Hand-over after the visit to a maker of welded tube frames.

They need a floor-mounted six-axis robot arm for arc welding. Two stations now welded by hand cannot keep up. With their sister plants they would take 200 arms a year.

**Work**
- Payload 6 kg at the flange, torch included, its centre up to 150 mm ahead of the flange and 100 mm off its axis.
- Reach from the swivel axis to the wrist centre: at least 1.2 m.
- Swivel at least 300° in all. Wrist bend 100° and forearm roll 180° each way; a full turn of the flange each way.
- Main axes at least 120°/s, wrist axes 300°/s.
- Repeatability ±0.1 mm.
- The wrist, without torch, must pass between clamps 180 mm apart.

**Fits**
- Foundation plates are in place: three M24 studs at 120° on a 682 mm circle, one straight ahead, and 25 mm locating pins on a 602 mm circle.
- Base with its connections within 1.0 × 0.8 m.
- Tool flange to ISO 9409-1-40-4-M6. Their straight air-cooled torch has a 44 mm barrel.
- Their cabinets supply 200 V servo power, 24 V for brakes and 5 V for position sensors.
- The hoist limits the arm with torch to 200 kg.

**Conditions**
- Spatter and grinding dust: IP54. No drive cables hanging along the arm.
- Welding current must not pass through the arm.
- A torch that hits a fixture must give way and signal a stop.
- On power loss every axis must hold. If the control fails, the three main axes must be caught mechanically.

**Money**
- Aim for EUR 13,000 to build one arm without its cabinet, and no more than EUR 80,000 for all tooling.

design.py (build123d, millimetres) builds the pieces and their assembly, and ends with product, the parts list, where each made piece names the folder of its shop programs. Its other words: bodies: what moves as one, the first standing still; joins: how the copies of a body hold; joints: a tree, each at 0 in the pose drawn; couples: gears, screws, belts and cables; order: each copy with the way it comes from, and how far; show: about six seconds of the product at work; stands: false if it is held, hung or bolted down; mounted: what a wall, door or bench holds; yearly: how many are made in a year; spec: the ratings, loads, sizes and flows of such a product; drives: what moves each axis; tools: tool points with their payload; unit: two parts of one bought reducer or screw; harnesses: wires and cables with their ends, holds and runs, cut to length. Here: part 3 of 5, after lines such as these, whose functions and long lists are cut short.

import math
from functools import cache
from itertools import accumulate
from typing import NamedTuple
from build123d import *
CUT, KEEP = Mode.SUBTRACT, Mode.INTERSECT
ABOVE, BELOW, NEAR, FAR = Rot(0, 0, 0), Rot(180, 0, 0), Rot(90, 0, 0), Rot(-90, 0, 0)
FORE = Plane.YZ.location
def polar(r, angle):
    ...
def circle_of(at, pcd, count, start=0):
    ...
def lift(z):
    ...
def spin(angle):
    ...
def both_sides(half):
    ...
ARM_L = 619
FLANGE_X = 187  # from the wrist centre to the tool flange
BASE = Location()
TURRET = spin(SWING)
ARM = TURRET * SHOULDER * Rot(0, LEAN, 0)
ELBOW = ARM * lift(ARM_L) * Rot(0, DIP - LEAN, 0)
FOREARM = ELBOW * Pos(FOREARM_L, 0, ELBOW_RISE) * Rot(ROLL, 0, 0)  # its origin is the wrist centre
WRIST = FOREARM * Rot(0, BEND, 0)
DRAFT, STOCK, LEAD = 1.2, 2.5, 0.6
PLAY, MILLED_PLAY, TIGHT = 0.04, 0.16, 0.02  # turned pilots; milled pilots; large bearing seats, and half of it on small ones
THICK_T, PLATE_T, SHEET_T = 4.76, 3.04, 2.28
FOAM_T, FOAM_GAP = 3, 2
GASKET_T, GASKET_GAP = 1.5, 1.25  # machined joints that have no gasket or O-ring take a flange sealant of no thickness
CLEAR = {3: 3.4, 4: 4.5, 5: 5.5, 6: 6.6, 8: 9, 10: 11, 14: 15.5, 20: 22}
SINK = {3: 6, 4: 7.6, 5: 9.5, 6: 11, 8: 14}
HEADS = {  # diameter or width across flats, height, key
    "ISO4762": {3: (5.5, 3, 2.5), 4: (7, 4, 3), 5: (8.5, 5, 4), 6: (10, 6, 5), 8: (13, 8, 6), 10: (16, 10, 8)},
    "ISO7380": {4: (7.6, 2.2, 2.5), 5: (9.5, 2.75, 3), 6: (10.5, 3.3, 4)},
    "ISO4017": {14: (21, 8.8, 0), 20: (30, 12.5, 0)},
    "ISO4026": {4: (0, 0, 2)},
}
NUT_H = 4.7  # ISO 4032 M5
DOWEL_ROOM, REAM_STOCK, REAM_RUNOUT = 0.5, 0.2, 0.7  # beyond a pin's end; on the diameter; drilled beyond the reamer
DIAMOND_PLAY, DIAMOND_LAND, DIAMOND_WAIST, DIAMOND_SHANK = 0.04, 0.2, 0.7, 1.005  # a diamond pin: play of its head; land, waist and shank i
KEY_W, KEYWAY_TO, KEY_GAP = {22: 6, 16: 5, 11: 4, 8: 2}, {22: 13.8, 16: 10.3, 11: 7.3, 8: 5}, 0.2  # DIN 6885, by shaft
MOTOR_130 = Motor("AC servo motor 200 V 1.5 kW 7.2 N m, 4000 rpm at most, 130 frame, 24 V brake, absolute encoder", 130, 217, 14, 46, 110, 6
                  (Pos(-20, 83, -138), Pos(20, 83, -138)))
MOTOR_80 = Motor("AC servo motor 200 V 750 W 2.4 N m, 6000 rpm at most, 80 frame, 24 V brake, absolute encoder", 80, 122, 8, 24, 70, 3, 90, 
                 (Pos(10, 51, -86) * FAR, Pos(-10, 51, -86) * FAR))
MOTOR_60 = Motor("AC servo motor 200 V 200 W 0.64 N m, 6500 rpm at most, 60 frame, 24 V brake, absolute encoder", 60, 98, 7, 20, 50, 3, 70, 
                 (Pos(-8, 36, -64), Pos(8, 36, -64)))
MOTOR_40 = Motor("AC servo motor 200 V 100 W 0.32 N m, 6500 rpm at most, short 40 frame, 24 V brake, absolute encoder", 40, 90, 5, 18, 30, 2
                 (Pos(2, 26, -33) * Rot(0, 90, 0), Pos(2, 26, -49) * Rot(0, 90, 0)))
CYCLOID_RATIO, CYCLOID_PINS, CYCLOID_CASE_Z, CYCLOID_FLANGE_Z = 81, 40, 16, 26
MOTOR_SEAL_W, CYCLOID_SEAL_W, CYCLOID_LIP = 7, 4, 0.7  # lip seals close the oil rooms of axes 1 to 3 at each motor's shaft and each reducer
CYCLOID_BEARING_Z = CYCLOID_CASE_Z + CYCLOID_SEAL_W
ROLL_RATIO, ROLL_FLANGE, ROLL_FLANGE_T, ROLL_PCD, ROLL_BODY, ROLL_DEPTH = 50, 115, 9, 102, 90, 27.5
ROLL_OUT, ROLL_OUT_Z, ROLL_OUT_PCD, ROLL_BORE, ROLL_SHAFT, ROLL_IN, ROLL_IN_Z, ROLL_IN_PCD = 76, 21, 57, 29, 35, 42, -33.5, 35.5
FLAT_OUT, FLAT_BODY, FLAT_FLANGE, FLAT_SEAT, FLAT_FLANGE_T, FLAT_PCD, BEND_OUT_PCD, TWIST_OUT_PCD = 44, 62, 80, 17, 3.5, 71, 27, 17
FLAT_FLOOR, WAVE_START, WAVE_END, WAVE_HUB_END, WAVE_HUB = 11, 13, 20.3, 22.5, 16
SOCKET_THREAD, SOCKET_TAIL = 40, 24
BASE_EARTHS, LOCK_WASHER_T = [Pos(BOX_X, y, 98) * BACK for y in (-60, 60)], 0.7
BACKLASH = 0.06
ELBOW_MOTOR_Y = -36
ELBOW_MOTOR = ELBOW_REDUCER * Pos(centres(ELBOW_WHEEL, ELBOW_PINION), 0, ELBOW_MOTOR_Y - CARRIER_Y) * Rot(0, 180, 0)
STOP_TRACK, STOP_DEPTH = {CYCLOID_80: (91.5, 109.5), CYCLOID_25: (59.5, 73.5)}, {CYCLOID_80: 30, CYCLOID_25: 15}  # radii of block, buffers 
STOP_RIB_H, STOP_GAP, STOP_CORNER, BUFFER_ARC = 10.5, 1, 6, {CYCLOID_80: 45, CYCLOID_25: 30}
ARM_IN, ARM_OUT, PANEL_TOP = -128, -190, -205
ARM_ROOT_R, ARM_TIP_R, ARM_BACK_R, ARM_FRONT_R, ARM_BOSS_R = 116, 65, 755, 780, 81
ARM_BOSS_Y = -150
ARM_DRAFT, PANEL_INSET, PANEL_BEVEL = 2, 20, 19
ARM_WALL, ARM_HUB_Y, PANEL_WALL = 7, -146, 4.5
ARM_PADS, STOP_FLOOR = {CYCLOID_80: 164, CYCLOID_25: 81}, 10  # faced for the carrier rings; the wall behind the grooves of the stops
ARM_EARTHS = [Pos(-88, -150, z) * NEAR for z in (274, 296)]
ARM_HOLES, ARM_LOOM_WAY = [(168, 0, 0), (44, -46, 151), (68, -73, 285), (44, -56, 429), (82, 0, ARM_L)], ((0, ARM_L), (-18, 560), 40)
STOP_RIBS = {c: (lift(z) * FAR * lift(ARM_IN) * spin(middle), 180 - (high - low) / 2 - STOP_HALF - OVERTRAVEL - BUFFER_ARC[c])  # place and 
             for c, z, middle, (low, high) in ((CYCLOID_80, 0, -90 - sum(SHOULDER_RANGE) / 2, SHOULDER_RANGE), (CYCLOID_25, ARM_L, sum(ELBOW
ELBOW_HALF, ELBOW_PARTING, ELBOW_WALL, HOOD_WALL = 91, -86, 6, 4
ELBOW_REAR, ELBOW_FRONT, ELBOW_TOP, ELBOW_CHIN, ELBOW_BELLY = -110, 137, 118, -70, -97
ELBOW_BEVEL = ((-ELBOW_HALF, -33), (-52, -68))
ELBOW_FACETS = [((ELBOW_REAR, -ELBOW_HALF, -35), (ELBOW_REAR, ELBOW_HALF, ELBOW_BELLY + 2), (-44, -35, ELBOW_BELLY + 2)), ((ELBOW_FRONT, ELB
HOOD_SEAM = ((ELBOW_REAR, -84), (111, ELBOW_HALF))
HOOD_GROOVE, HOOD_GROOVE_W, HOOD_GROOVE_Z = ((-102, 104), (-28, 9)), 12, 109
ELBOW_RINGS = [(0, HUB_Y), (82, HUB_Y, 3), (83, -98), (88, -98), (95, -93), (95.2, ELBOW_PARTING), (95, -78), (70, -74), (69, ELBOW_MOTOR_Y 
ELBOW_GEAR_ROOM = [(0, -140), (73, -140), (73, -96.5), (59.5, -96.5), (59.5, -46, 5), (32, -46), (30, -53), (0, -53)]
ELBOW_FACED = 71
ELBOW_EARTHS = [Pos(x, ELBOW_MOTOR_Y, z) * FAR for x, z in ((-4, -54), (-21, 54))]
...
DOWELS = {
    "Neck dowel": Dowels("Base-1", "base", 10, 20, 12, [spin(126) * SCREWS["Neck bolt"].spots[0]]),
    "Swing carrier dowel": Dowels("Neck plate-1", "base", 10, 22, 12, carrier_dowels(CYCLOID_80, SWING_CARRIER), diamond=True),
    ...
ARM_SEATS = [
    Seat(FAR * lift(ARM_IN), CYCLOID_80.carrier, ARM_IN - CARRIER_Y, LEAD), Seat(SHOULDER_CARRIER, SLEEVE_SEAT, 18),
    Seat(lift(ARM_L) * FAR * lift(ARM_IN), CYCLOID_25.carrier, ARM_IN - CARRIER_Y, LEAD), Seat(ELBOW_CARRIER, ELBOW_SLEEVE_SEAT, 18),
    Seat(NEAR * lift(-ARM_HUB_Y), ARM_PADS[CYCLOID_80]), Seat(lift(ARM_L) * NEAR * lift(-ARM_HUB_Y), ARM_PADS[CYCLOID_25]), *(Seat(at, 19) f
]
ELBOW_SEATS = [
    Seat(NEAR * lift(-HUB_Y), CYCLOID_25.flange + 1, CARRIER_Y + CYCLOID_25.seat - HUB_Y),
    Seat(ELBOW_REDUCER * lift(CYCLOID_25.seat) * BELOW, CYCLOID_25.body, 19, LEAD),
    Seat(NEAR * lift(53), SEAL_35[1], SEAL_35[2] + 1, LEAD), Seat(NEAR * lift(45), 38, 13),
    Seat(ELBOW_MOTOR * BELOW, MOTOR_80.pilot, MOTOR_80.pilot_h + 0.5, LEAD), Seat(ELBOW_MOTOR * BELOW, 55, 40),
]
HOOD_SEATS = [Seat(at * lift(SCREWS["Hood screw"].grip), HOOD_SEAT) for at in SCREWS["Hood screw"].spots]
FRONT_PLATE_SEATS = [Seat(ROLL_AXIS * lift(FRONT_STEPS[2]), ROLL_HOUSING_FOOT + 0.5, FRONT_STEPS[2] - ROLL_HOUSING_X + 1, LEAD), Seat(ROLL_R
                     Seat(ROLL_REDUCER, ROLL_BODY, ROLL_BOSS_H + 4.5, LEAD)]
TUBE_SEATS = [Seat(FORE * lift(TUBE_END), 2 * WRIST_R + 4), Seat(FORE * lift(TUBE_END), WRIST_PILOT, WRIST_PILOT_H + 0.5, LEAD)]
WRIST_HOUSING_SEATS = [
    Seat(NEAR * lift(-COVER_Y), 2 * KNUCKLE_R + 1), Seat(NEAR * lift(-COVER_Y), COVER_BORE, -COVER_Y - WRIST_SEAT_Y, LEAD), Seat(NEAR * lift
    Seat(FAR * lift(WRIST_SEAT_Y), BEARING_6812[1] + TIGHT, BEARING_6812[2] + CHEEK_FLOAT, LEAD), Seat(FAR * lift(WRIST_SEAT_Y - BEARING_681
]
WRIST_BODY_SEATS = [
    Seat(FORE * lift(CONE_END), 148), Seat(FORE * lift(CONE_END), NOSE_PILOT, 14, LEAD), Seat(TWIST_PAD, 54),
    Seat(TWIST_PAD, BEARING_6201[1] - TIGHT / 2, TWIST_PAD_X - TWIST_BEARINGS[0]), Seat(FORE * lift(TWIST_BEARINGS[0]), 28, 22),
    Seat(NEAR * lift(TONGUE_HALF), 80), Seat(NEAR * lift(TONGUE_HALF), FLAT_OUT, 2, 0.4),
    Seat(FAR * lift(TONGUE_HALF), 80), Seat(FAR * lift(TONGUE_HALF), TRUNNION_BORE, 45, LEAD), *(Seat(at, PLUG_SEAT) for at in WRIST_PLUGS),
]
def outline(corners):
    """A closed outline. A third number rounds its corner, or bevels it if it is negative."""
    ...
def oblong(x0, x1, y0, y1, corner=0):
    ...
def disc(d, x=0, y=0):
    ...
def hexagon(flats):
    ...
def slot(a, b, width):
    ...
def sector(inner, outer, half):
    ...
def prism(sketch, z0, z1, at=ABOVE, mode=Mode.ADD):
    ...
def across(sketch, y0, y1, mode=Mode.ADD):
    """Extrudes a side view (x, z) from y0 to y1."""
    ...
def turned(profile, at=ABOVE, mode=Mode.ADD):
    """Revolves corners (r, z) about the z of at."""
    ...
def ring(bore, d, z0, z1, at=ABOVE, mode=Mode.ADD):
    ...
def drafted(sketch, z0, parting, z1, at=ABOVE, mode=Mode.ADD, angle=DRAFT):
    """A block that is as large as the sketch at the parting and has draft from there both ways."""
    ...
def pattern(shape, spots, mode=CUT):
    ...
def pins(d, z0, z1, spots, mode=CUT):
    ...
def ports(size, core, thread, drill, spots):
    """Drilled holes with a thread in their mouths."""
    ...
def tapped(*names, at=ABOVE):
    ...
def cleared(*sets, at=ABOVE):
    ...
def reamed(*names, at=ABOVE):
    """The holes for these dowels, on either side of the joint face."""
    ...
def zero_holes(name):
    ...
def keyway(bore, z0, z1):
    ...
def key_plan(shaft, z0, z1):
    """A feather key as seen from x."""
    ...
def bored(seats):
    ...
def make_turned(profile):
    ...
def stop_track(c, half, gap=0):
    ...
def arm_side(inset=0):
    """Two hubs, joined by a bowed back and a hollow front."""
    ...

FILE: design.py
def stop_groove(c):
    with BuildSketch() as groove:
        add(spin(180) * stop_track(c, 180 - STOP_RIBS[c][1], STOP_GAP))
        fillet(groove.vertices(), STOP_CORNER)
    return groove.sketch


@cache
def upper_arm_skin():
    with BuildPart() as skin:
        drafted(arm_side(), -ARM_IN, -ARM_IN, STOCK - ARM_OUT, NEAR, angle=ARM_DRAFT)
        turned([(0, ARM_IN), (ARM_BOSS_R, ARM_IN), (ARM_BOSS_R - 0.8, ARM_BOSS_Y, 4), (ARM_TIP_R + 1, ARM_BOSS_Y, 2), (ARM_TIP_R - 0.5, ARM_OUT - STOCK), (0, ARM_OUT - STOCK)], lift(ARM_L) * FAR)
        for c, (at, half) in STOP_RIBS.items():  # with stock at both ends
            drafted(stop_track(c, half + 2), 0, 0, STOP_RIB_H, at, angle=ARM_DRAFT)
    return skin.part


def hand_holes():
    *holes, elbow = (disc(*hole) for hole in ARM_HOLES)
    return [*holes, elbow + slot(*ARM_LOOM_WAY)]


@cache
def upper_arm_room():
    with BuildPart() as room:
        across(arm_side(ARM_WALL + 1), ARM_OUT + ARM_WALL, ARM_IN - ARM_WALL)
        fillet(room.edges().filter_by(GeomType.CIRCLE), 4)
        for hole in hand_holes():
            across(hole, ARM_OUT - STOCK, ARM_OUT + ARM_WALL)
        for z, r in ((0, ARM_ROOT_R - 2), (ARM_L, ARM_BOSS_R)):
            turned([(0, ARM_IN), (r + 14, ARM_IN), (r, ARM_HUB_Y - 1.5), (0, ARM_HUB_Y - 1.5)], lift(z) * FAR, CUT)
        for c, (at, _) in STOP_RIBS.items():
            inner, outer, back = ARM_PADS[c] / 2 + 0.5, STOP_TRACK[c][1] + STOP_FLOOR, -STOP_DEPTH[c] - STOP_FLOOR
            turned([(inner, 0), (outer + 3, 0), (outer, back, 5), (inner + 1, back, 3)], at, CUT)
        pins(17, -STOCK, 70, SCREWS["Panel screw"].spots)
        pins(16, -20, 2, ARM_EARTHS)
        for at in ARM_CLIPS:
            prism(oblong(-4, 20, -7, 7, 4), -40, 0, at, CUT)
    return room.part

def make_upper_arm():
    with BuildPart() as arm:
        add(upper_arm_skin())
        add(upper_arm_room(), mode=CUT)
        split(bisect_by=Plane.XZ.offset(-ARM_OUT), keep=Keep.BOTTOM)
        bored(ARM_SEATS)
        cleared("Shoulder carrier screw", "Elbow carrier screw", "Panel screw")
        tapped("Arm clip screw", "Arm earth screw")
        reamed("Shoulder carrier dowel", "Elbow carrier dowel")
        for c, (at, _) in STOP_RIBS.items():
            prism(stop_groove(c), -STOP_DEPTH[c], STOP_RIB_H, at, CUT)
        zero_holes("Upper arm")
    return arm.part


@cache
def arm_panel_skin():
    with BuildPart() as skin:
        loft([NEAR * lift(-ARM_OUT) * arm_side(PANEL_INSET), NEAR * lift(-PANEL_TOP) * arm_side(PANEL_INSET + PANEL_BEVEL)], ruled=True)
        across(arm_side(PANEL_INSET), ARM_OUT, ARM_OUT + STOCK)
    return skin.part


@cache
def arm_panel_room():
    with BuildPart() as room:
        loft([NEAR * lift(-ARM_OUT - STOCK) * arm_side(PANEL_INSET + 7), NEAR * lift(-PANEL_TOP - PANEL_WALL) * arm_side(PANEL_INSET + PANEL_BEVEL + 2)], ruled=True)
        for at in SCREWS["Panel screw"].spots:
            turned([(0, STOCK), (7, STOCK), (8, -11), (0, -11)], at, CUT)
    return room.part


def make_arm_panel():
    with BuildPart() as panel:
        add(arm_panel_skin())
        add(arm_panel_room(), mode=CUT)
        split(bisect_by=Plane.XZ.offset(-ARM_OUT))
        tapped("Panel screw")
    return panel.part


# ================================================================ elbow
def elbow_box(inset=0):
    """The whole box, casting and hood together, or what lies inset within it."""
    rear, top, chin, belly, half = ELBOW_REAR + inset, ELBOW_TOP - inset, ELBOW_CHIN + inset, ELBOW_BELLY + inset, ELBOW_HALF - inset
    (y0, z0), (y1, z1) = ELBOW_BEVEL
    bevel = [(y, z0 + (y - y0) * (z1 - z0) / (y1 - y0) + 1.35 * inset) for y in (-110, -10)]
    with BuildPart() as box:
        drafted(outline([(rear, top), (ELBOW_FRONT + 9, top), (ELBOW_FRONT + 9, chin), (75, chin), (35, belly), (rear, belly)]), -half, min(-ELBOW_PARTING, half), half, NEAR)
        prism(outline([*bevel, (-110, -120)]), -200, 200, FORE, CUT)
        prism(outline([(-half - 5, top - 10), (10 - half, top + 5), (-half - 5, top + 5)]), -200, 200, FORE, CUT)
        for a, b, c in (map(Vector, corners) for corners in ELBOW_FACETS):
            split(bisect_by=Plane(a, z_dir=(c - a).cross(b - a)).offset(inset))
        split(bisect_by=Plane.YZ.offset(ELBOW_FRONT + STOCK), keep=Keep.BOTTOM)
    return box.part


def hood_seam(gap=0):
    (x0, y0), (x1, y1) = HOOD_SEAM
    return Plane((x0, y0, 0), z_dir=(y0 - y1, x1 - x0, 0)).offset(gap)


def elbow_gear_case(gap=0):
    """The stepped rings round the reducer, and the gear case behind them."""
    half = MOTOR_80.frame / 2 + gap
    with BuildPart() as case:
        turned([(c[0] + gap * bool(c[0]), c[1] + gap, *c[2:]) for c in ELBOW_RINGS], FAR)
        ring(0, 68 + 2 * gap, 0, 50, ELBOW_MOTOR)
        prism(oblong(-half, half, -half, half, 6), -STOCK - gap, 14 + gap, ELBOW_MOTOR)
    return case.part


def elbow_motor_face():
    """What is faced behind the gear case."""
    return outline(both_sides([(-140, ELBOW_FACED), (29.4, ELBOW_FACED, 25), (ELBOW_FACED, 29.4, 25)]))


@cache
def elbow_blank():
    with BuildPart() as room:
        add(elbow_box(ELBOW_WALL))
        split(bisect_by=Plane.YZ.offset(ELBOW_FRONT - 12), keep=Keep.BOTTOM)
        prism(outline([(73, 73, 12), (-73, 73, 12), (-73, -42, 12), (-38, -73, 12), (38, -73, 12), (73, -42, 12)]), 100, ELBOW_FRONT + STOCK, ROLL_AXIS)
    with BuildPart() as gear_room:  # bosses keep the tapped holes out of the oil
        turned(ELBOW_GEAR_ROOM, FAR)
        for x, _, z in (at.position for at in (*SCREWS["Elbow clip post"].spots, *SCREWS["Elbow motor screw"].spots, *ELBOW_EARTHS)):
            across(slot((x, z), (1.4 * x, 1.4 * z), 13), -54, ELBOW_MOTOR_Y, CUT)
    with BuildPart() as blank:
        add(elbow_box())
        add(room.part, mode=CUT)
        split(bisect_by=hood_seam(), keep=Keep.BOTTOM)
        add(elbow_gear_case())
        turned([(0, -88), (ELBOW_BUTTON[2] + 1, -88), (ELBOW_BUTTON[2], -96), (0, -96)], Pos(ELBOW_BUTTON[0], 0, ELBOW_BUTTON[1]) * FAR)
        add(gear_room.part, mode=CUT)
        ring(0, 50, -10, 38, ELBOW_MOTOR, CUT)
    return blank.part


def make_elbow_housing():
    with BuildPart() as housing:
        add(elbow_blank())
        split(bisect_by=Plane.YZ.offset(ELBOW_FRONT), keep=Keep.BOTTOM)
        across(elbow_motor_face(), ELBOW_MOTOR_Y, ELBOW_MOTOR_Y + STOCK, CUT)
        bored(ELBOW_SEATS)
        tapped("Elbow case screw", "Elbow motor screw", "Elbow stop screw", "Front plate screw", "Elbow clip post", "Hood post", "Elbow earth screw")
        reamed("Elbow case dowel", "Front plate dowel", "Front plate diamond pin")
        zero_holes("Elbow housing")
        pins(10, -12, 0, ELBOW_PLUGS)  # M10 x 1
    return housing.part


def hood_groove():
    with BuildPart() as groove:
        prism(slot(*HOOD_GROOVE, HOOD_GROOVE_W), HOOD_GROOVE_Z, 130)
    return groove.part


@cache
def elbow_hood_blank():
    with BuildPart() as room:
        add(elbow_box(HOOD_WALL))
        prism(slot(*HOOD_GROOVE, HOOD_GROOVE_W + 2 * HOOD_WALL), HOOD_GROOVE_Z - HOOD_WALL, 130, mode=CUT)
        pins(16, 0, 10, SCREWS["Hood screw"].spots)
    with BuildPart() as hood:
        add(elbow_box())
        add(room.part, mode=CUT)
        split(bisect_by=hood_seam(FOAM_GAP))
        add(hood_groove(), mode=CUT)
        add(elbow_gear_case(FOAM_GAP), mode=CUT)
    return hood.part


def make_elbow_hood():
    with BuildPart() as hood:
        add(elbow_hood_blank())
        bored(HOOD_SEATS)
        cleared("Hood screw")
    return hood.part


def make_hood_gasket():
    seam = hood_seam(FOAM_GAP / 2)
    outer, inner = (seam.to_local_coords(section(elbow_box(inset), seam)) for inset in (1, HOOD_WALL + 1.5))
    with BuildPart() as gasket:
        extrude(outer, amount=FOAM_T, dir=(0, 0, 1))
        extrude(inner, amount=FOAM_T, dir=(0, 0, 1), mode=CUT)
    return gasket.part


def front_plate_steps():
    """The outlines of the rim, the step and the collar with its zero mark."""
    with BuildSketch() as step:
        add(outline([(x, y, r + 2) for x, y, r in FRONT_OUTLINE]))
        offset(amount=-4)
    with BuildSketch() as collar:
        Circle(COLLAR_D / 2)
        add(COLLAR_LOBE * outline(both_sides([(60, 26), (COLLAR_D / 2 + 5, 10, 3)])))
        fillet([v for v in collar.vertices() if v.X < 0 and math.hypot(v.X, v.Y) < COLLAR_D / 2 + 0.1], 10)
    return outline(FRONT_OUTLINE), step.sketch, collar.sketch


def make_front_plate():
    with BuildPart() as plate:
        for view, x in zip(front_plate_steps(), FRONT_STEPS):
            prism(view, ELBOW_FRONT, x, ROLL_AXIS)
            if x > FRONT_STEPS[0]:
                fillet(plate.faces().sort_by(Axis.X)[-1].edges(), FRONT_EDGE)
        ring(0, ROLL_BOSS, ELBOW_FRONT - ROLL_BOSS_H, ELBOW_FRONT, ROLL_AXIS)
        bored(FRONT_PLATE_SEATS)
        cleared("Front plate screw")
        pins(4, -ROLL_BOSS_H - 4, 0, SCREWS["Roll case screw"].spots)  # tapped through
        tapped("Roll post")
        reamed("Front plate dowel", "Front plate diamond pin", "Roll case dowel")
        zero_holes("Front plate")
    return plate.part


def make_roll_housing():
    with BuildPart() as housing:
        turned(ROLL_HOUSING)
        cleared("Roll case screw", at=ROLL_AXIS.inverse())
    return housing.part


def make_motor_plate(view, m, middle, slots, slant):
    """A plate that carries a motor and slides in its slots to tension the belt."""
    dx, dy = polar(SLOT_TRAVEL / 2, slant)
    with BuildPart() as plate:
        prism(view, 0, THICK_T)
        with Locations(middle):
            Hole(m.pilot / 2 + 0.1)
            with PolarLocations(m.pcd / 2, 4, 45):
                Hole(m.screw / 2)
        for x, y in slots:
            prism(slot((x - dx, y - dy), (x + dx, y + dy), CLEAR[m.screw]), 0, THICK_T, mode=CUT)
    return plate.part


def make_roll_motor_plate():
    return make_motor_plate(outline(ROLL_PLATE_OUTLINE), MOTOR_60, polar(ROLL_CENTRES, 45), ROLL_POSTS, 45)


def make_bend_motor_plate():
    return make_motor_plate(outline(BEND_PLATE_OUTLINE) - disc(2 * BEND_LID_R + SLOT_TRAVEL, -BEND_CENTRES), MOTOR_40, (0, 0), BEND_PLATE_SLOTS, 0)


def make_twist_motor_plate():
    return make_motor_plate(oblong(-21, 21, -48, 48, 4), MOTOR_40, (0, 0), TWIST_PLATE_SLOTS, 0)


# ================================================================ forearm and wrist housing
POCKET_END = TUBE_END - SCREWS["Wrist screw"].grip


@cache
def forearm_tube_skin():
    spigot, end = TUBE_SPIGOT / 2 + STOCK, TUBE_START - TUBE_PILOT_H - STOCK
    with BuildPart() as skin:
        turned([(0, end), (spigot, end), (spigot, TUBE_ROOT - STOCK), *TUBE, (0, TUBE_END + STOCK)], FORE)
        across(oblong(-500, 0, -100, 100), -WRIST_HALF, WRIST_HALF, KEEP)
        for side in (1, -1):  # pockets for the wrist screws
            pocket = both_sides([(side * 80, POCKET_HALF + 2), (side * POCKET_FLOOR, POCKET_HALF - 1, 8)])
            prism(outline(pocket), POCKET_START, POCKET_END - 1.5, FORE, CUT)
    return skin.part


@cache
def forearm_tube_room():
    with BuildPart() as room:
        turned([(0, TUBE_ROOM[0][1]), *TUBE_ROOM, (0, TUBE_ROOM[-1][1])], FORE)
        for side in (1, -1):
            prism(oblong(side * (POCKET_FLOOR - 5), side * 90, -POCKET_HALF - 5, POCKET_HALF + 5, 10), POCKET_START - 5, TUBE_END, FORE, CUT)
    return room.part


def pocket_end():
    """What is milled for the heads of the wrist screws."""
    return oblong(POCKET_END - 14, POCKET_END, -POCKET_HALF + 2, POCKET_HALF - 2, 3.2)


def make_forearm_tube():
    end = TUBE_START - TUBE_PILOT_H
    with BuildPart() as tube:
        add(forearm_tube_skin())
        add(forearm_tube_room(), mode=CUT)
        turned([(0, end - 5), (70, end - 5), (70, TUBE_ROOT), *reversed(TUBE_NECK), (ROLL_OUT / 2, end, -0.3), (ROLL_OUT / 2, TUBE_START),
                (TUBE_BORE / 2, TUBE_START), (TUBE_BORE / 2, TUBE_START + 11), (34, TUBE_START + 11), (34, TUBE_START + 16), (0, TUBE_START + 16)], FORE, CUT)
        bored(TUBE_SEATS)
        for side in (1, -1):
            across(pocket_end(), side * (POCKET_FLOOR + 2), side * 80, CUT)
        cleared("Tube screw", "Wrist screw")
        for p in (DOWELS["Tube dowel"], DOWELS["Wrist dowel"]):
            pins(p.d, 0, p.length - p.depth + DOWEL_ROOM, p.spots)
        zero_holes("Forearm tube")
    return tube.part


def make_seal_ring():
    return make_turned(SEAL_RING)


def wrist_shell(inset=0):
    """Housing and belt cover together: a tube with flat sides that ends in the barrel of axis 5."""
    with BuildPart() as shell:
        ring(0, 2 * (WRIST_R - inset), WRIST_REAR, 0, FORE)
        drafted(disc(2 * (KNUCKLE_R + 1 - inset)), -WRIST_HALF - 1, 0, WRIST_HALF + 1, NEAR)
        across(oblong(-200, 100, -100, 100), inset - WRIST_HALF, WRIST_HALF - inset, KEEP)
    return shell.part


@cache
def wrist_housing_skin():
    with BuildPart() as rear:
        for proud, end in ((1.2, (TUBE_END + WRIST_REAR) / 2), (0.6, WRIST_REAR)):  # the two bands of the flange
            prism(disc(2 * (WRIST_R + proud)) & oblong(-WRIST_HALF - proud, WRIST_HALF + proud, -100, 100), TUBE_END - STOCK, end, FORE)
        ring(0, 96, TUBE_END - WRIST_PILOT_H - STOCK, TUBE_END, FORE)
    with BuildPart() as skin:
        add(wrist_shell())
        across(oblong(WRIST_REAR + 1.5, 100, -100, 100), WRIST_SEAT_Y + STOCK, 80, CUT)
        add(rear.part)
        drafted(oblong(KNUCKLE_R - 4, KNUCKLE_R + 3, -7, 7), 0, 0, 60, NEAR)  # zero mark of axis 5
    return skin.part


@cache
def wrist_housing_room():
    with BuildPart() as room:
        ring(0, 2 * (WRIST_R - WRIST_WALL), WRIST_REAR, -30, FORE)
        across(oblong(-200, 0, -100, 100), WRIST_WALL - WRIST_HALF, WRIST_SEAT_Y - 8, KEEP)
        across(outline(FORK_WALL), -38, 50, CUT)
        across(disc(2 * KNUCKLE_R + 8), -70, -61, CUT)
        across(disc(106), -WRIST_SEAT_Y - STOCK, 0, CUT)
        pins(12, -9, 0, [at for at in SCREWS["Round cover screw"].spots if abs(at.position.Z) > 1])
        turned([(0, 20), (28.5, 20), (28.5, 43.5), (52.5, 43.5), (52.5, 38), (66, 38, 3), (66, 56, 3), (51.5, 56), (51.5, WRIST_HALF), (0, WRIST_HALF)], NEAR)
        ring(0, 68, 20, WRIST_SEAT_Y + STOCK, FAR)
        across(oblong(WRIST_REAR + 3, -64, -35, 35, 5), 25, WRIST_SEAT_Y + STOCK)
        prism(disc(80) & oblong(-13, 29, -50, 50), TUBE_END - WRIST_PILOT_H - STOCK, WRIST_REAR + 1, FORE)
        wall, way = (slot((-BEND_CENTRES, 0), (0, 0), width) for width in (BELT_GUIDE_W + 2 * WRIST_WALL, BELT_GUIDE_W))
        across(wall - way - disc(COVER_BORE + 4), -WRIST_HALF, BELT_GUIDE_Y, CUT)
    return room.part


@cache
def wrist_fork():
    """The room in which the wrist body swings."""
    with BuildPart() as fork:
        across(outline(FORK), -FORK_HALF, FORK_HALF)
        for angle in (side * (BEND_RANGE - back) for side in (1, -1) for back in (0, 7)):
            turned(CONE_RELIEF, Rot(0, angle, 0) * FORE)
        for side in (1, -1):
            across(spin(side * (BEND_RANGE - 5)) * sector(POINTER[0] - 1.5, POINTER[1], 9), -POINTER_Y - 1.5, 0)
    return fork.part


def make_wrist_housing():
    with BuildPart() as housing:
        add(wrist_housing_skin())
        add(wrist_housing_room(), mode=CUT)
        add(wrist_fork(), mode=CUT)
        across(oblong(WRIST_REAR, 100, -100, 100), WRIST_SEAT_Y, 80, CUT)
        pilot = (WRIST_PILOT - MILLED_PLAY) / 2
        turned([(0, -190), (80, -190), (80, TUBE_END), (pilot, TUBE_END), (pilot, TUBE_END - WRIST_PILOT_H, -LEAD), (0, TUBE_END - WRIST_PILOT_H)], FORE, CUT)
        bored(WRIST_HOUSING_SEATS)
        tapped("Wrist screw", "Stay screw", "Bend case screw", "Bend plate screw", "Twist plate screw", "Round cover screw", "Belt cover screw", "Wrist earth screw")
        reamed("Wrist dowel")
        zero_holes("Wrist housing")
    return housing.part


def belt_room_plan():
    return oblong(WRIST_REAR + 5, -20, -49.5, 49.5, 3) + disc(114)


BELT_COVER_Y = WRIST_SEAT_Y + GASKET_GAP


@cache
def belt_cover_skin():
    with BuildPart() as skin:
        add(wrist_shell())
        drafted(oblong(WRIST_REAR + 0.8, 100, -100, 100), BELT_COVER_Y - STOCK, BELT_COVER_Y - STOCK, 80, FAR, KEEP)
    return skin.part


@cache
def belt_cover_room():
    with BuildPart() as room:
        add(wrist_shell(WRIST_WALL - 1))
        across(belt_room_plan(), BELT_COVER_Y - STOCK, 80, KEEP)
    return room.part


def make_belt_cover():
    with BuildPart() as cover:
        add(belt_cover_skin())
        add(belt_cover_room(), mode=CUT)
        split(bisect_by=Plane.XZ.offset(-BELT_COVER_Y), keep=Keep.BOTTOM)
        cleared("Belt cover screw")
    return cover.part


def make_wrist_gasket():
    with BuildPart() as gasket:
        prism(oblong(WRIST_REAR + 0.5, -20, -60, 60, 3) + disc(2 * KNUCKLE_R - 1), 0, GASKET_T)
        prism(belt_room_plan(), 0, GASKET_T, mode=CUT)
        pins(CLEAR[4], 0, GASKET_T, [Pos(at.position.X, at.position.Z) for at in SCREWS["Belt cover screw"].spots])
    return gasket.part


def cover_star():
    """The round cover's raised disc with its ribs."""
    with BuildSketch() as star:
        Circle(COVER_DISC_R)
        with PolarLocations(COVER_RIB_R / 2, COVER_RIBS, COVER_RIB_START):
            SlotCenterToCenter(COVER_RIB_R, COVER_RIB_W)
        fillet([v for v in star.vertices() if math.hypot(v.X, v.Y) < COVER_DISC_R + 0.1 and abs(v.Y) > 0.1], 3.3)
    return star.sketch


def make_round_cover():
    thick = COVER_Y - COVER_TOP
    with BuildPart() as cover:
        prism(cover_star(), thick, thick + COVER_RIB_H)
        fillet(cover.faces().sort_by(Axis.Z)[-1].edges(), COVER_RIB_EDGE)
        turned([(0, -2), *COVER_INSIDE[3:], (KNUCKLE_R, 0), (KNUCKLE_R, thick, -1.5), (COVER_CROWN_R, thick), (COVER_CROWN_R, thick + COVER_DISC_H, -1.5), (0, thick + COVER_DISC_H)])
        turned([*COVER_INSIDE[:3], (20, -2), (20, -3), (0, -3)], mode=CUT)
        cleared("Round cover screw", at=(NEAR * lift(-COVER_Y)).inverse())
    return cover.part


def make_reducer_lid():
    with BuildPart() as lid:
        turned(BEND_LID)
        cleared("Bend case screw", at=BEND_REDUCER.inverse())
        pins(6, BEND_LID_FLOOR - BEND_LID_TOP, 0, BEND_PLUGS)  # M6
    return lid.part


def make_cable_stay():
    with BuildPart() as stay:
        inner = STAY_OFF + SHEET_T
        across(outline([(STAY_FOOT, 0), (STAY_FOOT, SHEET_T), (inner, SHEET_T, STAY_BEND), (inner, STAY_L), (STAY_OFF, STAY_L), (STAY_OFF, 0, STAY_BEND + SHEET_T)]), *STAY_W)
        cleared("Stay screw", at=STAY.inverse())
        pins(CLEAR[5], -SHEET_T, 0, [STAY.inverse() * at for at in SCREWS["Wrist clip screw"].spots])
    return stay.part


# ================================================================ wrist body
@cache
def wrist_body_skin():
    with BuildPart() as skin:
        turned(CONE, FORE)
        drafted(disc(2 * TONGUE_R), -TONGUE_HALF - STOCK, 0, TONGUE_HALF + STOCK, NEAR)
        neck = [(0, TONGUE_NECK + 1.5), (TONGUE_HALF - 2, TONGUE_NECK, 14), (TONGUE_HALF - 2, -TONGUE_NECK, 14), (0, -TONGUE_NECK - 1.5), (2 - TONGUE_HALF, -TONGUE_NECK, 14), (2 - TONGUE_HALF, TONGUE_NECK, 14)]
        prism(outline(neck), 0, CONE_START + 16, FORE)
        drafted(oblong(*POINTER), 20, 20, POINTER_Y, NEAR)
    return skin.part


@cache
def wrist_body_room():
    with BuildPart() as room:
        turned(CONE_ROOM, FORE)
        ring(0, TRUNNION_BORE - 2 * STOCK, -15.5, TONGUE_HALF + STOCK, FAR)
    return room.part


def make_wrist_body():
    with BuildPart() as body:
        add(wrist_body_skin())
        add(wrist_body_room(), mode=CUT)
        bored(WRIST_BODY_SEATS)
        cleared("Bend output screw")
        tapped("Trunnion screw", "Twist lid screw", "Nose screw")
        pins(TWIST_WAY_D, -TWIST_WAY_DEPTH, 0, TWIST_WAYS)
        pins(SINK[6], 0, 20, TWIST_PLUGS)
        ports(6, 5, 8, TWIST_PLUG_DEPTH, TWIST_PLUGS)  # M6
        pins(PLUG_CORE, -TONGUE_R, 0, WRIST_PLUGS)
        pins(10, -10, 0, WRIST_PLUGS)  # M10 x 1
        reamed("Bend output dowel")
        zero_holes("Wrist body")
    return body.part


def make_trunnion():
    with BuildPart() as trunnion:
        turned(TRUNNION)
        cleared("Trunnion screw", at=FAR.inverse())
    return trunnion.part


def make_shaft(profile, keys, circlip=None):
    with BuildPart() as shaft:
        turned(profile)
        for z in keys:
            prism(key_plan(8, z - KEY_L / 2, z + KEY_L / 2), KEY_FLOOR, 5, FORE, CUT)
        if circlip:
            ring(CIRCLIP_GROOVE[0], 9, circlip, circlip + CIRCLIP_GROOVE[1], mode=CUT)
    return shaft.part


def make_bend_shaft():
    return make_shaft(BEND_SHAFT, BEND_KEYS)


def make_cross_shaft():
    return make_shaft(CROSS_SHAFT, CROSS_KEYS, CROSS_CIRCLIP)


def make_twist_shaft():
    return make_shaft(TWIST_SHAFT, TWIST_KEYS, TWIST_CIRCLIP)


def make_twist_lid():
    with BuildPart() as lid:
        turned(TWIST_LID)
        cleared("Twist lid screw", at=FORE.inverse())
        pins(TWIST_WAY_D, 0, TWIST_LID_FLOOR - TWIST_PAD_X, [FORE.inverse() * at for at in TWIST_WAYS])
    return lid.part


def make_wrist_nose():
    with BuildPart() as nose:
        turned(NOSE)
        cleared("Nose screw", at=FORE.inverse())
        tapped("Twist case screw", at=FORE.inverse())
        zero_holes("Wrist nose")
    return nose.part


def make_tool_flange():
    with BuildPart() as flange:
        turned(TOOL_FLANGE)
        cleared("Flange screw", at=FORE.inverse())
        tapped("Insulator screw", at=FORE.inverse())
        reamed("Tool dowel", "Flange dowel", at=FORE.inverse())
    return flange.part

def make_insulating_flange():
    with BuildPart() as flange:
        turned(INSULATOR)
        cleared("Insulator screw", at=FORE.inverse())
        pins(INSULATOR_SINK, INSULATOR_WEB, INSULATOR_END - FLANGE_X, [FORE.inverse() * at for at in SCREWS["Insulator screw"].spots])
        tapped("Mount screw", at=FORE.inverse())
        reamed("Tool dowel", "Mount dowel", at=FORE.inverse())
    return flange.part


# ================================================================ torch bracket
@cache
def torch_bracket_blank():
    with BuildPart() as blank:
        drafted(outline([(c[0], c[1] - BRACKET_HALF * (c[1] == BRACKET_TOE), *c[2:]) for c in BRACKET_ARM]), -BRACKET_HALF, 0, BRACKET_HALF, NEAR)
        prism(oblong(-BRACKET_HALF - 0.5, BRACKET_HALF + 0.5, BRACKET_TOE - BRACKET_HALF + 1, 300, BRACKET_HALF), 200, 400, FORE, KEEP)
        turned(CLAMP, TORCH)
        drafted(oblong(*BRACKET_RIB), -BRACKET_RIB_HALF, 0, BRACKET_RIB_HALF, TORCH * NEAR)
        drafted(oblong(-CLAMP_EAR, CLAMP_EAR, *CLAMP_EARS[:2], 3), -CLAMP_EARS[2], -20, -20, TORCH * NEAR)
    return blank.part


def make_torch_bracket():
    with BuildPart() as bracket:
        add(torch_bracket_blank())
        across(oblong(MOUNT_END - 10, MOUNT_END, -50, 50), -30, 30, CUT)
        turned([(0, CLAMP_TOP + 5), (32, CLAMP_TOP + 5), (32, CLAMP_TOP), (TORCH_D / 2, CLAMP_TOP, -LEAD), (TORCH_D / 2, CLAMP_END - 5), (0, CLAMP_END - 5)], TORCH, CUT)
        prism(oblong(-CLAMP_SLIT / 2, CLAMP_SLIT / 2, 0, 50), -180, -110, TORCH, CUT)
        cleared("Bracket screw", "Clamp screw")
        tapped("Clamp screw")
        reamed("Bracket dowel", "Bracket diamond pin")
    return bracket.part


# ================================================================ bought: servo motors
def motor_section(m):
    flute = HEADS["ISO4762"][m.screw][0] * 0.73
    corner = m.pcd / math.sqrt(8) - flute
    with BuildSketch() as section:
        Rectangle(m.frame, m.frame)
        with PolarLocations(0, 4):
            add(oblong(corner, m.frame, corner, m.frame, flute), mode=CUT)
    return section.sketch


def motor_inside(m):
    """Radius of the case's bore, and where the winding starts, the brake starts and the brake ends."""
    rear = m.cap - m.length + 3
    return 0.41 * m.frame, -m.flange - 2, round(0.72 * rear), rear


def motor_seal(m):
    return m.pilot + (6 if m is MOTOR_130 else 3), 1.5


def motor_shaft_seal(m):
    return m.shaft + 4, m.shaft + 16, MOTOR_SEAL_W


def make_motor_case(m):
    bore, front, _, rear = motor_inside(m)
    with BuildPart() as case:
        prism(oblong(-m.frame / 2, m.frame / 2, -m.frame / 2, m.frame / 2, -m.frame / (10 if m is MOTOR_130 else 20)), -m.flange, 0)
        turned([(0, 0), (m.pilot / 2, 0), (m.pilot / 2, m.pilot_h, -0.5), (0, m.pilot_h)])
        prism(motor_section(m), m.cap - m.length, -m.flange)
        for at in m.sockets:  # power and brake; encoder
            if m is MOTOR_130:
                turned([(0, -32), (13, -32, 6), (13, 0), (10, 0), (10, -12), (7, -12), (7, 0), (0, 0)], at)
                prism(oblong(-13, 13, -18, -11), -32, -8, at)
            else:
                prism(oblong(-6.5, 6.5, -6, 6), -11, 0, at)
                prism(oblong(-5, 5, -3.5, 3.5), -6, 0, at, CUT)
        ring(0, 2 * bore, rear, front, mode=CUT)
        ring(0, m.shaft + 4.4, -m.length, m.pilot_h, mode=CUT)
        pins(CLEAR[m.screw], -m.flange, 0, circle_of(ABOVE, m.pcd, 4, 45))
        if m.end_screw:
            d, cord = motor_seal(m)
            ring(d - 0.4, d + 2 * cord + 0.8, -0.8 * cord, 0, mode=CUT)
            ring(0, motor_shaft_seal(m)[1], m.pilot_h - MOTOR_SEAL_W, m.pilot_h, mode=CUT)
    return case.part


def make_motor_stator(m):
    bore, front, brake, _ = motor_inside(m)
    return make_turned([(0.6 * bore, brake + 2, 2), (bore, brake + 2), (bore, front), (0.6 * bore, front, 2)])


def make_motor_brake(m):
    bore, _, brake, rear = motor_inside(m)
    hub, lining = m.shaft / 2 + 2.5, brake - 3
    return make_turned([(hub, rear), (bore, rear), (bore, brake), (hub, brake), (hub, lining), (0.8 * bore, lining), (0.8 * bore, lining - 3), (hub, lining - 3)])


def make_motor_encoder(m):
    with BuildPart() as cap:
        half = m.frame / 2 - 2 * (m is MOTOR_130)
        prism(motor_section(m) & oblong(-half, half, -half, half), -m.length, m.cap - m.length)
        chamfer(cap.faces().filter_by(Plane.XY).edges(), m.frame / 130)
        ring(0, m.shaft + 4.4, m.cap / 2 - m.length - 0.5, 0, mode=CUT)
        with Locations((0, 0, -m.length)), GridLocations(0.52 * m.frame, 0.84 * m.frame, 2, 2):
            Cylinder(m.frame / 40, 6, mode=CUT)
    return cap.part


def make_motor_rotor(m):
    bore, front, brake, _ = motor_inside(m)
    with BuildPart() as rotor:
        ring(0, m.shaft + 4, m.cap / 2 - m.length, m.pilot_h + 1)
        turned([(0, 0), (m.shaft / 2, 0), (m.shaft / 2, m.shaft_l, -0.5), (0, m.shaft_l)])
        ring(0, 1.2 * bore - 1.2, brake + 5, front - 3)  # magnets
        ring(0, 1.6 * bore - 1, brake - 5.7, brake - 3.3)  # brake disc
        prism(key_plan(m.shaft, m.pilot_h + 3, m.shaft_l - 1), m.shaft / 4, KEYWAY_TO[m.shaft] - KEY_GAP, FORE)
        if m.end_screw:
            ring(0, m.end_screw, m.shaft_l - 2.5 * m.end_screw, m.shaft_l, mode=CUT)
    return rotor.part


# ================================================================ bought: reducers
def cycloid_inside(c):
    """Bore and outside of the main bearings, their width, and the circle of the pins."""
    return c.carrier - 14, c.body - 8, round(c.height / 9), c.body - 18


def cycloid_bearings(c):
    return [lift(z) for z in (CYCLOID_BEARING_Z, c.height - 2 - cycloid_inside(c)[2])]


def cycloid_disc_t(c):
    return (c.height - 2 - CYCLOID_BEARING_Z) / 2 - cycloid_inside(c)[2] - 0.8


def cycloid_discs(c):
    return [lift(CYCLOID_BEARING_Z + cycloid_inside(c)[2] + 0.5 + k * (cycloid_disc_t(c) + 0.6)) * spin(180 * k) for k in (0, 1)]


def cycloid_posts(c):
    return round(c.carrier / 9), circle_of(ABOVE, (c.carrier + c.spigot) / 2 - 6, 8)


def make_cycloid_case(c):
    _, race, width, pin_circle = cycloid_inside(c)
    body, top = c.body / 2, c.height - 2
    with BuildPart() as case:
        turned([(race / 2, CYCLOID_CASE_Z), (body, CYCLOID_CASE_Z, -1), (body, CYCLOID_FLANGE_Z), (c.flange / 2, CYCLOID_FLANGE_Z), (c.flange / 2, c.seat, -0.5), (body, c.seat), (body, top, -1), (race / 2, top),
                (race / 2, top - width), (pin_circle / 2, top - width), (pin_circle / 2, CYCLOID_BEARING_Z + width), (race / 2, CYCLOID_BEARING_Z + width)])
        ring(c.body - 3.2, c.body, c.seat + 3, c.seat + 5.7, mode=CUT)
        pins(c.body / 32, CYCLOID_BEARING_Z + width, top - width, circle_of(ABOVE, pin_circle, CYCLOID_PINS, 4.5), Mode.ADD)
        cleared(case_screws(c, ABOVE, 0))
        pins(c.case_screw, 0, c.seat - CYCLOID_FLANGE_Z, case_dowels(c))
    return case.part


def make_cycloid_bearing(c):
    bore, race, width, _ = cycloid_inside(c)
    return make_turned([(bore / 2 + 0.2, 0, -0.5), (race / 2, 0, -0.5), (race / 2, width, -0.5), (bore / 2 + 0.2, width, -0.5)])


def make_cycloid_seal(c):
    """Its lip is drawn free: the carrier's journal spreads it."""
    return make_small_seal(*cycloid_inside(c)[:2], CYCLOID_SEAL_W, CYCLOID_LIP)


def make_cycloid_carrier(c):
    journal, _, width, _ = cycloid_inside(c)
    post, spots = cycloid_posts(c)
    hollow, shelf = c.spigot / 2 + 0.2, CYCLOID_BEARING_Z + width
    with BuildPart() as carrier:
        turned([(c.bore / 2, 0), (c.carrier / 2, 0, -1), (c.carrier / 2, CYCLOID_CASE_Z - 0.2), (journal / 2, CYCLOID_CASE_Z - 0.2), (journal / 2, shelf), (hollow, shelf),
                (hollow, CYCLOID_CASE_Z - 0.2), (c.bore / 2, CYCLOID_CASE_Z - 0.2)])
        ring(2 * hollow, journal, c.height - 2 - width, c.height)
        pins(post, shelf, c.height - 2 - width, spots, Mode.ADD)
        ring(c.bore + 5.6, c.bore + 11, 0, 1.6, mode=CUT)
        for at in circle_of(ABOVE, 0, 3):  # oil passes the input's bearing into the bore
            prism(oblong(0, hollow + 3, -4, 4), CYCLOID_CASE_Z - 4, shelf, at, CUT)
        ring(0, c.spigot + 6.4, c.height - 6.2, c.height - 2.8, mode=CUT)
        pins(c.carrier_screw, -2 * c.carrier_screw, 0, carrier_screws(c, ABOVE, 0, 0).spots)
        pins(c.carrier_screw, 0, 11, carrier_dowels(c))
    return carrier.part


def make_cycloid_disc(c):  # its lobes stand clear of the pins
    post, spots = cycloid_posts(c)
    lobes, crest = CYCLOID_PINS - 1, (cycloid_inside(c)[3] - c.body / 32) / 2 - 0.5
    with BuildPart() as wheel:
        with BuildSketch():
            with BuildLine():
                Spline([polar(crest - c.body / 64 * (k % 2), k * 180 / lobes) for k in range(2 * lobes)], periodic=True)
            make_face()
            Circle(c.spigot / 2 + 0.2, mode=CUT)
        extrude(amount=cycloid_disc_t(c))
        pins(post, 0, 20, spots)
    return wheel.part


def make_cycloid_input(c):
    tube, low = c.spigot / 2, max(c.height + 0.2, c.hub_end - 10)
    with BuildPart() as shaft:
        turned([(c.bore / 2, CYCLOID_CASE_Z), (tube, CYCLOID_CASE_Z), (tube, low), (c.hub / 2, low), (c.hub / 2, c.hub_end), (tube, c.hub_end), (tube, c.hub_end + 4, -0.5), (c.bore / 2, c.hub_end + 4)])
        ring(c.bore, c.spigot + 6, c.height - 6, c.height - 3)  # its locating bearing
        pins(c.hub_screw, low, c.hub_end, circle_of(ABOVE, c.hub_pcd, 6))
    return shaft.part


def make_roll_reducer_case():
    with BuildPart() as case:
        turned([(ROLL_SHAFT / 2 + 0.45, -ROLL_DEPTH), (ROLL_BODY / 2, -ROLL_DEPTH, -0.8), (ROLL_BODY / 2, ROLL_OUT_Z - 1, -0.8), (ROLL_OUT / 2 + 0.45, ROLL_OUT_Z - 1), (ROLL_OUT / 2 + 0.45, 2), (ROLL_SHAFT / 2 + 0.45, 2)])
        ring(ROLL_BODY, ROLL_FLANGE, 0, ROLL_FLANGE_T)
        pins(CLEAR[4], 0, ROLL_FLANGE_T, circle_of(ABOVE, ROLL_PCD, 12))
        pins(4, 0, ROLL_FLANGE_T, [ROLL_REDUCER.inverse() * at for at in DOWELS["Roll case dowel"].spots])
    return case.part


def make_roll_reducer_output():
    with BuildPart() as output:
        turned([(ROLL_SHAFT / 2 + 0.45, 2.3), (ROLL_OUT / 2, 2.3), (ROLL_OUT / 2, ROLL_OUT_Z, -0.3), (ROLL_SHAFT / 2 + 0.45, ROLL_OUT_Z)])
        pins(4, ROLL_OUT_Z - 6, ROLL_OUT_Z, circle_of(ABOVE, ROLL_OUT_PCD, 12))
        reamed("Tube dowel", at=(FORE * lift(TUBE_START - ROLL_OUT_Z)).inverse())
    return output.part


def make_roll_reducer_input():
    with BuildPart() as shaft:
        ring(ROLL_BORE, ROLL_SHAFT, ROLL_IN_Z, ROLL_OUT_Z + 1)
        ring(ROLL_BORE, ROLL_IN, ROLL_IN_Z, -ROLL_DEPTH - 0.4)
        pins(3, ROLL_IN_Z, ROLL_IN_Z + 4.5, circle_of(ABOVE, ROLL_IN_PCD, 6))
    return shaft.part


def make_flat_reducer_case():
    """The circular spline, with the outer ring of the crossed-roller bearing."""
    with BuildPart() as case:
        turned([(FLAT_OUT / 2 + 0.2, 5), (FLAT_BODY / 2, 5, -0.8), (FLAT_BODY / 2, FLAT_SEAT + FLAT_FLANGE_T), (FLAT_OUT / 2 + 0.2, FLAT_SEAT + FLAT_FLANGE_T)])
        ring(FLAT_BODY, FLAT_FLANGE, FLAT_SEAT, FLAT_SEAT + FLAT_FLANGE_T)
        pins(CLEAR[3], FLAT_SEAT, FLAT_SEAT + FLAT_FLANGE_T, circle_of(ABOVE, FLAT_PCD, 8))
    return case.part


def flat_reducer_output(screw, pcd, start):
    """The output flange, with the flexspline's cup."""
    turned([(0, 0), (FLAT_OUT / 2, 0, -0.4), (FLAT_OUT / 2, WAVE_END), (FLAT_OUT / 2 - 1, WAVE_END), (FLAT_OUT / 2 - 1, FLAT_FLOOR), (0, FLAT_FLOOR)])
    pins(screw, 0, 10, circle_of(ABOVE, pcd, 6, start))


def make_bend_reducer_output():
    with BuildPart() as output:
        flat_reducer_output(5, BEND_OUT_PCD, 30)
        ring(0, BEARING_698[1], BEND_BEARINGS[0], FLAT_FLOOR, mode=CUT)
        ring(0, 16, BEND_BEARINGS[0] - 1, FLAT_FLOOR, mode=CUT)
        reamed("Bend output dowel", at=BEND_REDUCER.inverse())
    return output.part


def make_twist_reducer_output():
    with BuildPart() as output:
        flat_reducer_output(4, TWIST_OUT_PCD, 0)
        ring(0, 10, FLAT_FLOOR - 2, FLAT_FLOOR, mode=CUT)
        reamed("Flange dowel", at=TWIST_REDUCER.inverse())
    return output.part


def make_wave_generator():
    with BuildPart() as wave:
        ring(8, FLAT_OUT - 2.4, WAVE_START, WAVE_END)
        ring(8, WAVE_HUB, WAVE_START, WAVE_HUB_END)
        keyway(8, WAVE_START, WAVE_HUB_END)
    return wave.part


# ================================================================ bought: belts, pulleys and mitre gears
def pitch_r(p):
    return p.teeth * BELT_PITCH / (2 * math.pi)


def pulley_middle(p):
    return p.hub_l + PULLEY_FLANGE + PULLEY_SIDE + p.belt / 2


def pulley_l(p):
    return 2 * pulley_middle(p) - p.hub_l


def set_screw_at(bore, z):
    return lift(z) * FORE * lift(KEYWAY_TO[bore] - KEY_GAP + 5)


def make_pulley(p):
    tip, end = pitch_r(p) - BELT_LAND, pulley_l(p)
    with BuildPart() as pulley:
        with BuildSketch(Plane.XY.offset(p.hub_l + PULLEY_FLANGE)):
            Circle(tip)
            with PolarLocations(tip - 0.25, p.teeth):
                Circle(1.05, mode=CUT)
        extrude(amount=p.belt + 2 * PULLEY_SIDE)
        if p.flanged:
            for z in (p.hub_l, end - PULLEY_FLANGE):
                ring(0, 2 * tip + 4, z, z + PULLEY_FLANGE)
        ring(0, p.hub, 0, p.hub_l + PULLEY_FLANGE)
        ring(0, p.bore, 0, end, mode=CUT)
        if p.recess:
            ring(0, p.recess[0], end - p.recess[1], end, mode=CUT)
        if p is ROLL_WHEEL:
            ring(0, ROLL_IN, 0, p.hub_l, mode=CUT)
            pins(CLEAR[3], 0, end, circle_of(ABOVE, ROLL_IN_PCD, 6))
        else:
            ring(1.4 * p.bore, p.hub, 0, 0.5, mode=CUT)
            keyway(p.bore, 0, end)
            ring(0, 4, 0, p.hub, lift(PULLEY_SCREW_Z) * FORE, CUT)
    return pulley.part


def belt_teeth(driven, driver, apart):
    return round(2 * apart / BELT_PITCH + (driven.teeth + driver.teeth) / 2)


def make_belt(driven, driver, apart):
    """The driven pulley stands at the origin, the motor's on x."""
    r1, r2 = pitch_r(driven), pitch_r(driver)
    slant = math.asin((r1 - r2) / apart)
    wrap, run = r1 * (math.pi / 2 + slant), apart * math.cos(slant)

    def place(s, out):
        turn = math.pi - s / r1 if s < wrap else math.pi / 2 - slant - max(s - wrap - run, 0) / r2
        part = min(max((s - wrap) / run, 0), 1)
        x, y = polar(r1 + (r2 - r1) * part + out, math.degrees(turn))
        return x + apart * part, y

    count = belt_teeth(driven, driver, apart) / 2
    tooth = [(-u, h) for u, h in reversed(BELT_TOOTH)] + BELT_TOOTH
    inside = [place(k * BELT_PITCH + u, -BELT_LAND - h) for k in range(int(count) + 1) for u, h in tooth if 0 < k * BELT_PITCH + u < count * BELT_PITCH]
    a, b = place(wrap, BELT_BACK), place(wrap + run, BELT_BACK)
    with BuildPart() as belt:
        with BuildSketch():
            with BuildLine():
                Line(a, b)
                ThreePointArc(b, (apart + r2 + BELT_BACK, 0), (b[0], -b[1]))
                Line((b[0], -b[1]), (a[0], -a[1]))
                ThreePointArc((a[0], -a[1]), (-r1 - BELT_BACK, 0), a)
            make_face()
            add(Face(Wire.make_polygon(both_sides(inside))), mode=CUT)
        extrude(amount=driver.belt)
    return belt.part


def make_mitre_gear():
    pitch = MITRE_MODULE * MITRE_TEETH / 2
    cone, mesh, lean = pitch * math.sqrt(2), math.radians(20), math.sqrt(0.5)

    def heel(height, turn=0):
        """A point of the back cone, that high above the pitch cone."""
        return Vector(*polar((cone + height) * lean, turn), pitch - height * lean)

    def gap(height):
        roll = math.acos(min(cone * math.cos(mesh) / (cone + height), 1))
        return math.degrees(((math.pi * MITRE_MODULE / 2 + 2 * BACKLASH) / (2 * cone) - math.tan(mesh) + mesh + math.tan(roll) - roll) / lean)

    tip, root = heel(MITRE_MODULE), heel(-1.5 * MITRE_MODULE)
    toe = MITRE_TOE / root.Z
    heights = [MITRE_MODULE * k for k in (-1.25, -0.8, -0.3, 0.2, 0.7, 1.2)]
    flanks = [heel(h, gap(h)) for h in heights] + [heel(h, -gap(h)) for h in reversed(heights)]
    cutter = Solid.make_loft([Wire.make_polygon([p * (size * 2 * pitch / (p.X + p.Z)) for p in flanks]) for size in (0.55, 1.2)], ruled=True)
    with BuildPart() as gear:
        turned([(4, MITRE_TOE), *((p.X, p.Z) for p in (root * toe, tip * toe, tip, root)), (9, root.Z), (9, MITRE_BACK - 0.5), (5.5, MITRE_BACK - 0.5), (5.5, MITRE_BACK), (4, MITRE_BACK)])
        pattern(cutter, [spin((k + 0.5) * 360 / MITRE_TEETH) for k in range(MITRE_TEETH)])
        ring(0, 4, 0, 10, lift(MITRE_SCREW_Z) * FORE, CUT)
        keyway(8, 0, MITRE_BACK)
    return gear.part


# ================================================================ bought: standard parts
@cache
def make_screw(kind, size, length):
    head, height, key = HEADS[kind][size]
    with BuildPart() as screw:
        if kind == "ISO4017":
            prism(hexagon(head), 0, height)
            turned([(0, 0), (0.6 * head, 0), (0.6 * head, height - 0.07 * head), (0.48 * head, height), (0, height)], mode=KEEP)
        elif kind == "ISO7380":
            turned([(0, 0), (head / 2, 0), (head / 2, 0.2 * height), (0.27 * head, height, 0.4 * height), (0, height)])
        elif head:
            turned([(0, 0), (head / 2, 0), (head / 2, height, -size / 10), (0, height)])
        turned([(0, -length), (size / 2, -length, -min(0.12 * size, 0.6)), (size / 2, 0), (0, 0)])
        if key:
            prism(hexagon(key), height - 0.4 * size, height, mode=CUT)
    return screw.part


def make_washer(bore, d, thickness):
    with BuildPart() as washer:
        ring(bore, d, 0, thickness)
    return washer.part


def make_dowel(d, length):
    return make_turned([(0, 0), (d / 2, 0, -d / 10), (d / 2, length, -d / 10), (0, length)])


def make_diamond_pin(d, length, shank):
    """Its head is relieved to two lands, which look along y; its shank is over size, so that it cannot turn."""
    head = d - DIAMOND_PLAY
    land, waist = DIAMOND_LAND * d / 2, DIAMOND_WAIST * d / 2
    with BuildPart() as pin:
        prism(disc(DIAMOND_SHANK * d), 0, shank)
        prism(disc(head) & outline([(waist, 0), (land, head / 2), (-land, head / 2), (-waist, 0), (-land, -head / 2), (land, -head / 2)]), shank, length)
        add(make_dowel(DIAMOND_SHANK * d, length), mode=KEEP)
    return pin.part


def make_nut():
    with BuildPart() as nut:
        prism(hexagon(8), 0, NUT_H)
        ring(0, 5, 0, NUT_H, mode=CUT)
    return nut.part


def make_lock_washer():
    with BuildPart() as washer:
        ring(6.4, 11, 0, LOCK_WASHER_T)
        pins(1.6, 0, LOCK_WASHER_T, circle_of(ABOVE, 10.6, 12))
    return washer.part


def make_post(size, length, stud):
    with BuildPart() as post:
        prism(hexagon(1.6 * size), 0, length)
        ring(0, size, -stud, 0)
        ring(0, size, length - 2 * size, length, mode=CUT)
    return post.part


def make_plug(size=10, length=8):
    with BuildPart() as plug:
        turned([(0, -length), (size / 2, -length, -0.5), (size / 2, 0), (size / 2 + 2, 0), (size / 2 + 2, 3, -0.5), (0, 3)])
        prism(hexagon(size / 2), 3 - size / 2, 3, mode=CUT)
    return plug.part


def make_taper_plug():
    with BuildPart() as plug:
        turned([(0, -8), (5, -8, -0.5), (5, 0, -0.5), (0, 0)])
        prism(hexagon(5), -4, 0, mode=CUT)
    return plug.part


def make_hose_fitting():
    with BuildPart() as fitting:
        turned([(0, -7), (5, -7, -0.5), (5, 0), (6.9, 0), (6.9, FITTING_H - 2.5, -0.5), (5, FITTING_H - 2.5), (5, FITTING_H - 1.2), (6.5, FITTING_H - 1.2), (6.5, FITTING_H), (0, FITTING_H)])
        prism(hexagon(14), 0, 5)
        turned([(0, -7), (3, -7), (3, 3), (4, 3), (4, FITTING_H), (0, FITTING_H)], mode=CUT)
    return fitting.part


def make_o_ring(bore, cord):
    with BuildPart() as seal:
        Torus((bore + cord) / 2, cord / 2)
    return seal.part


def make_lip_seal(shaft, outside, width):
    r, rim = shaft / 2, outside / 2
    return make_turned([(r + 1, 0), (rim, 0, -0.4), (rim, width, -0.6), (rim - 1.6, width), (rim - 1.6, 1.8), (r + 2.4, 1.8), (r + 2.4, width - 1), (r + 0.8, width - 1), (r, width - 2.2), (r, width - 2.6), (r + 1, 2)])


def make_small_seal(shaft, outside, width, squeeze=0):
    r, rim = shaft / 2, outside / 2
    return make_turned([(r + 0.6, 0), (rim, 0, -0.3), (rim, width, -0.3), (rim - 1, width), (rim - 1, 1.2), (r + 1.6, 1.2), (r + 1.6, width - 0.6), (r + 0.5, width - 0.6),
                        (r - squeeze, width - 1.4), (r - squeeze, width - 1.8)])


def ball_track(b, gap, depth):
    return [(b[3] / 2 + gap - depth * sunk, b[2] * share) for sunk, share in ((0, 0.3), (1, 0.4), (1, 0.6), (0, 0.7))] if depth else []


def make_inner_ring(b, groove=0):
    return make_turned([(b[0] / 2, 0, -0.3), (b[3] / 2, 0), *ball_track(b, 0, groove), (b[3] / 2, b[2]), (b[0] / 2, b[2], -0.3)])


def make_outer_ring(b, groove=0):
    """With the balls and their seals."""
    lip = b[1] / 2 - (b[1] - b[0]) / 7
    return make_turned([(b[3] / 2 + 0.05, 0.3), (lip, 0.3), (lip, 0), (b[1] / 2, 0, -0.3), (b[1] / 2, b[2], -0.3), (lip, b[2]), (lip, b[2] - 0.3), (b[3] / 2 + 0.05, b[2] - 0.3),
                        *reversed(ball_track(b, 0.05, groove))])


def make_key():
    with BuildPart() as key:
        prism(key_plan(8, -KEY_L / 2, KEY_L / 2), KEY_FLOOR, KEYWAY_TO[8] - KEY_GAP, FORE)
    return key.part


def make_circlip():
    with BuildPart() as circlip:
        ring(CIRCLIP_GROOVE[0], 11, 0, 0.8)
        prism(oblong(0, 8, -0.6, 0.6), 0, 0.8, mode=CUT)
    return circlip.part


def make_clip(d):
    r = d / 2 + CLIP_RIM
    with BuildPart() as clip:
        across(disc(2 * r, 0, r) + oblong(0, d / 2 + CLIP_EYE + 6, 0, CLIP_LEG) - disc(d, 0, r), -CLIP_W / 2, CLIP_W / 2)
        pins(5.3, 0, CLIP_LEG, [clip_eye(ABOVE, d)])
        pins(10, CLIP_LEG, 2 * r, [clip_eye(ABOVE, d)])
    return clip.part


def make_gland(thread, lead):
    """With its seal closed on the lead."""
    with BuildPart() as gland:
        prism(hexagon(thread + 2), 0, 4)
        prism(hexagon(thread + 2), 8, 15)
        turned([(0, -8), (thread / 2, -8), (thread / 2, GLAND_H, 3), (0, GLAND_H)])
        turned([(0, -8), (lead / 2 + 1, -8), (lead / 2 + 1, 9), (lead / 2, 10), (lead / 2, GLAND_H), (0, GLAND_H)], mode=CUT)
    return gland.part


def make_locknut(thread, flats):
    with BuildPart() as nut:
        prism(hexagon(flats), 0, 4)
        ring(0, thread, 0, 4, mode=CUT)
    return nut.part


def make_socket():
    with BuildPart() as socket:
        turned([(0, -SOCKET_TAIL), (SOCKET_THREAD / 2, -SOCKET_TAIL, -1), (SOCKET_THREAD / 2, 0), (31, 0), (31, 5, -1), (26, 5), (26, 12), (30, 12), (30, 26, -2), (22, 26), (22, 10), (0, 10)])
        pins(1.6, 10, 20, [at for pcd, count in ((0, 1), (11, 6), (22, 12), (33, 18)) for at in circle_of(ABOVE, pcd, count)], Mode.ADD)
    return socket.part


# ================================================================ bought: collision mount and torch
def make_collision_mount():
    with BuildPart() as mount:
        turned(MOUNT, FORE)
        for side in (1, -1):
            prism(outline([(191, side * 66), (194, side * MOUNT_FLAT), (256, side * MOUNT_FLAT), (259, side * 66)]), -70, 70, mode=CUT)
        turned([(0, 50), (25, 50), (25, 85, -2), (18, 85), (18, 100, -1.5), (13, 100), (13, 92), (0, 92)], Pos(MOUNT_SOCKET_X, 0, 0))  # socket of the crash contact
        cleared("Mount screw")
        reamed("Mount dowel", "Bracket dowel", "Bracket diamond pin")
        pins(8, -14, 0, SCREWS["Bracket screw"].spots)
    return mount.part


def make_torch_body():
    with BuildPart() as torch:
        turned(TORCH_BODY)
        with BuildSketch(Plane.XY.offset(-27)):  # grips of the cap nut
            with PolarLocations(45, 5, 27):
                Rectangle(12, 12)
        extrude(amount=19, mode=CUT)
    return torch.part


# ================================================================ where the copies lie
LINKS = {"base": BASE, "turret": TURRET, "upper arm": ARM, "elbow": ELBOW, "forearm": FOREARM, "wrist": WRIST, "tool": WRIST}
FIRST_SCREWS = {"Neck bolt": "base", "Swing case screw": "turret", "Shoulder carrier screw": "upper arm", "Elbow case screw": "elbow", "Tube screw": "forearm", "Bend output screw": "wrist", "Flange screw": "tool"}
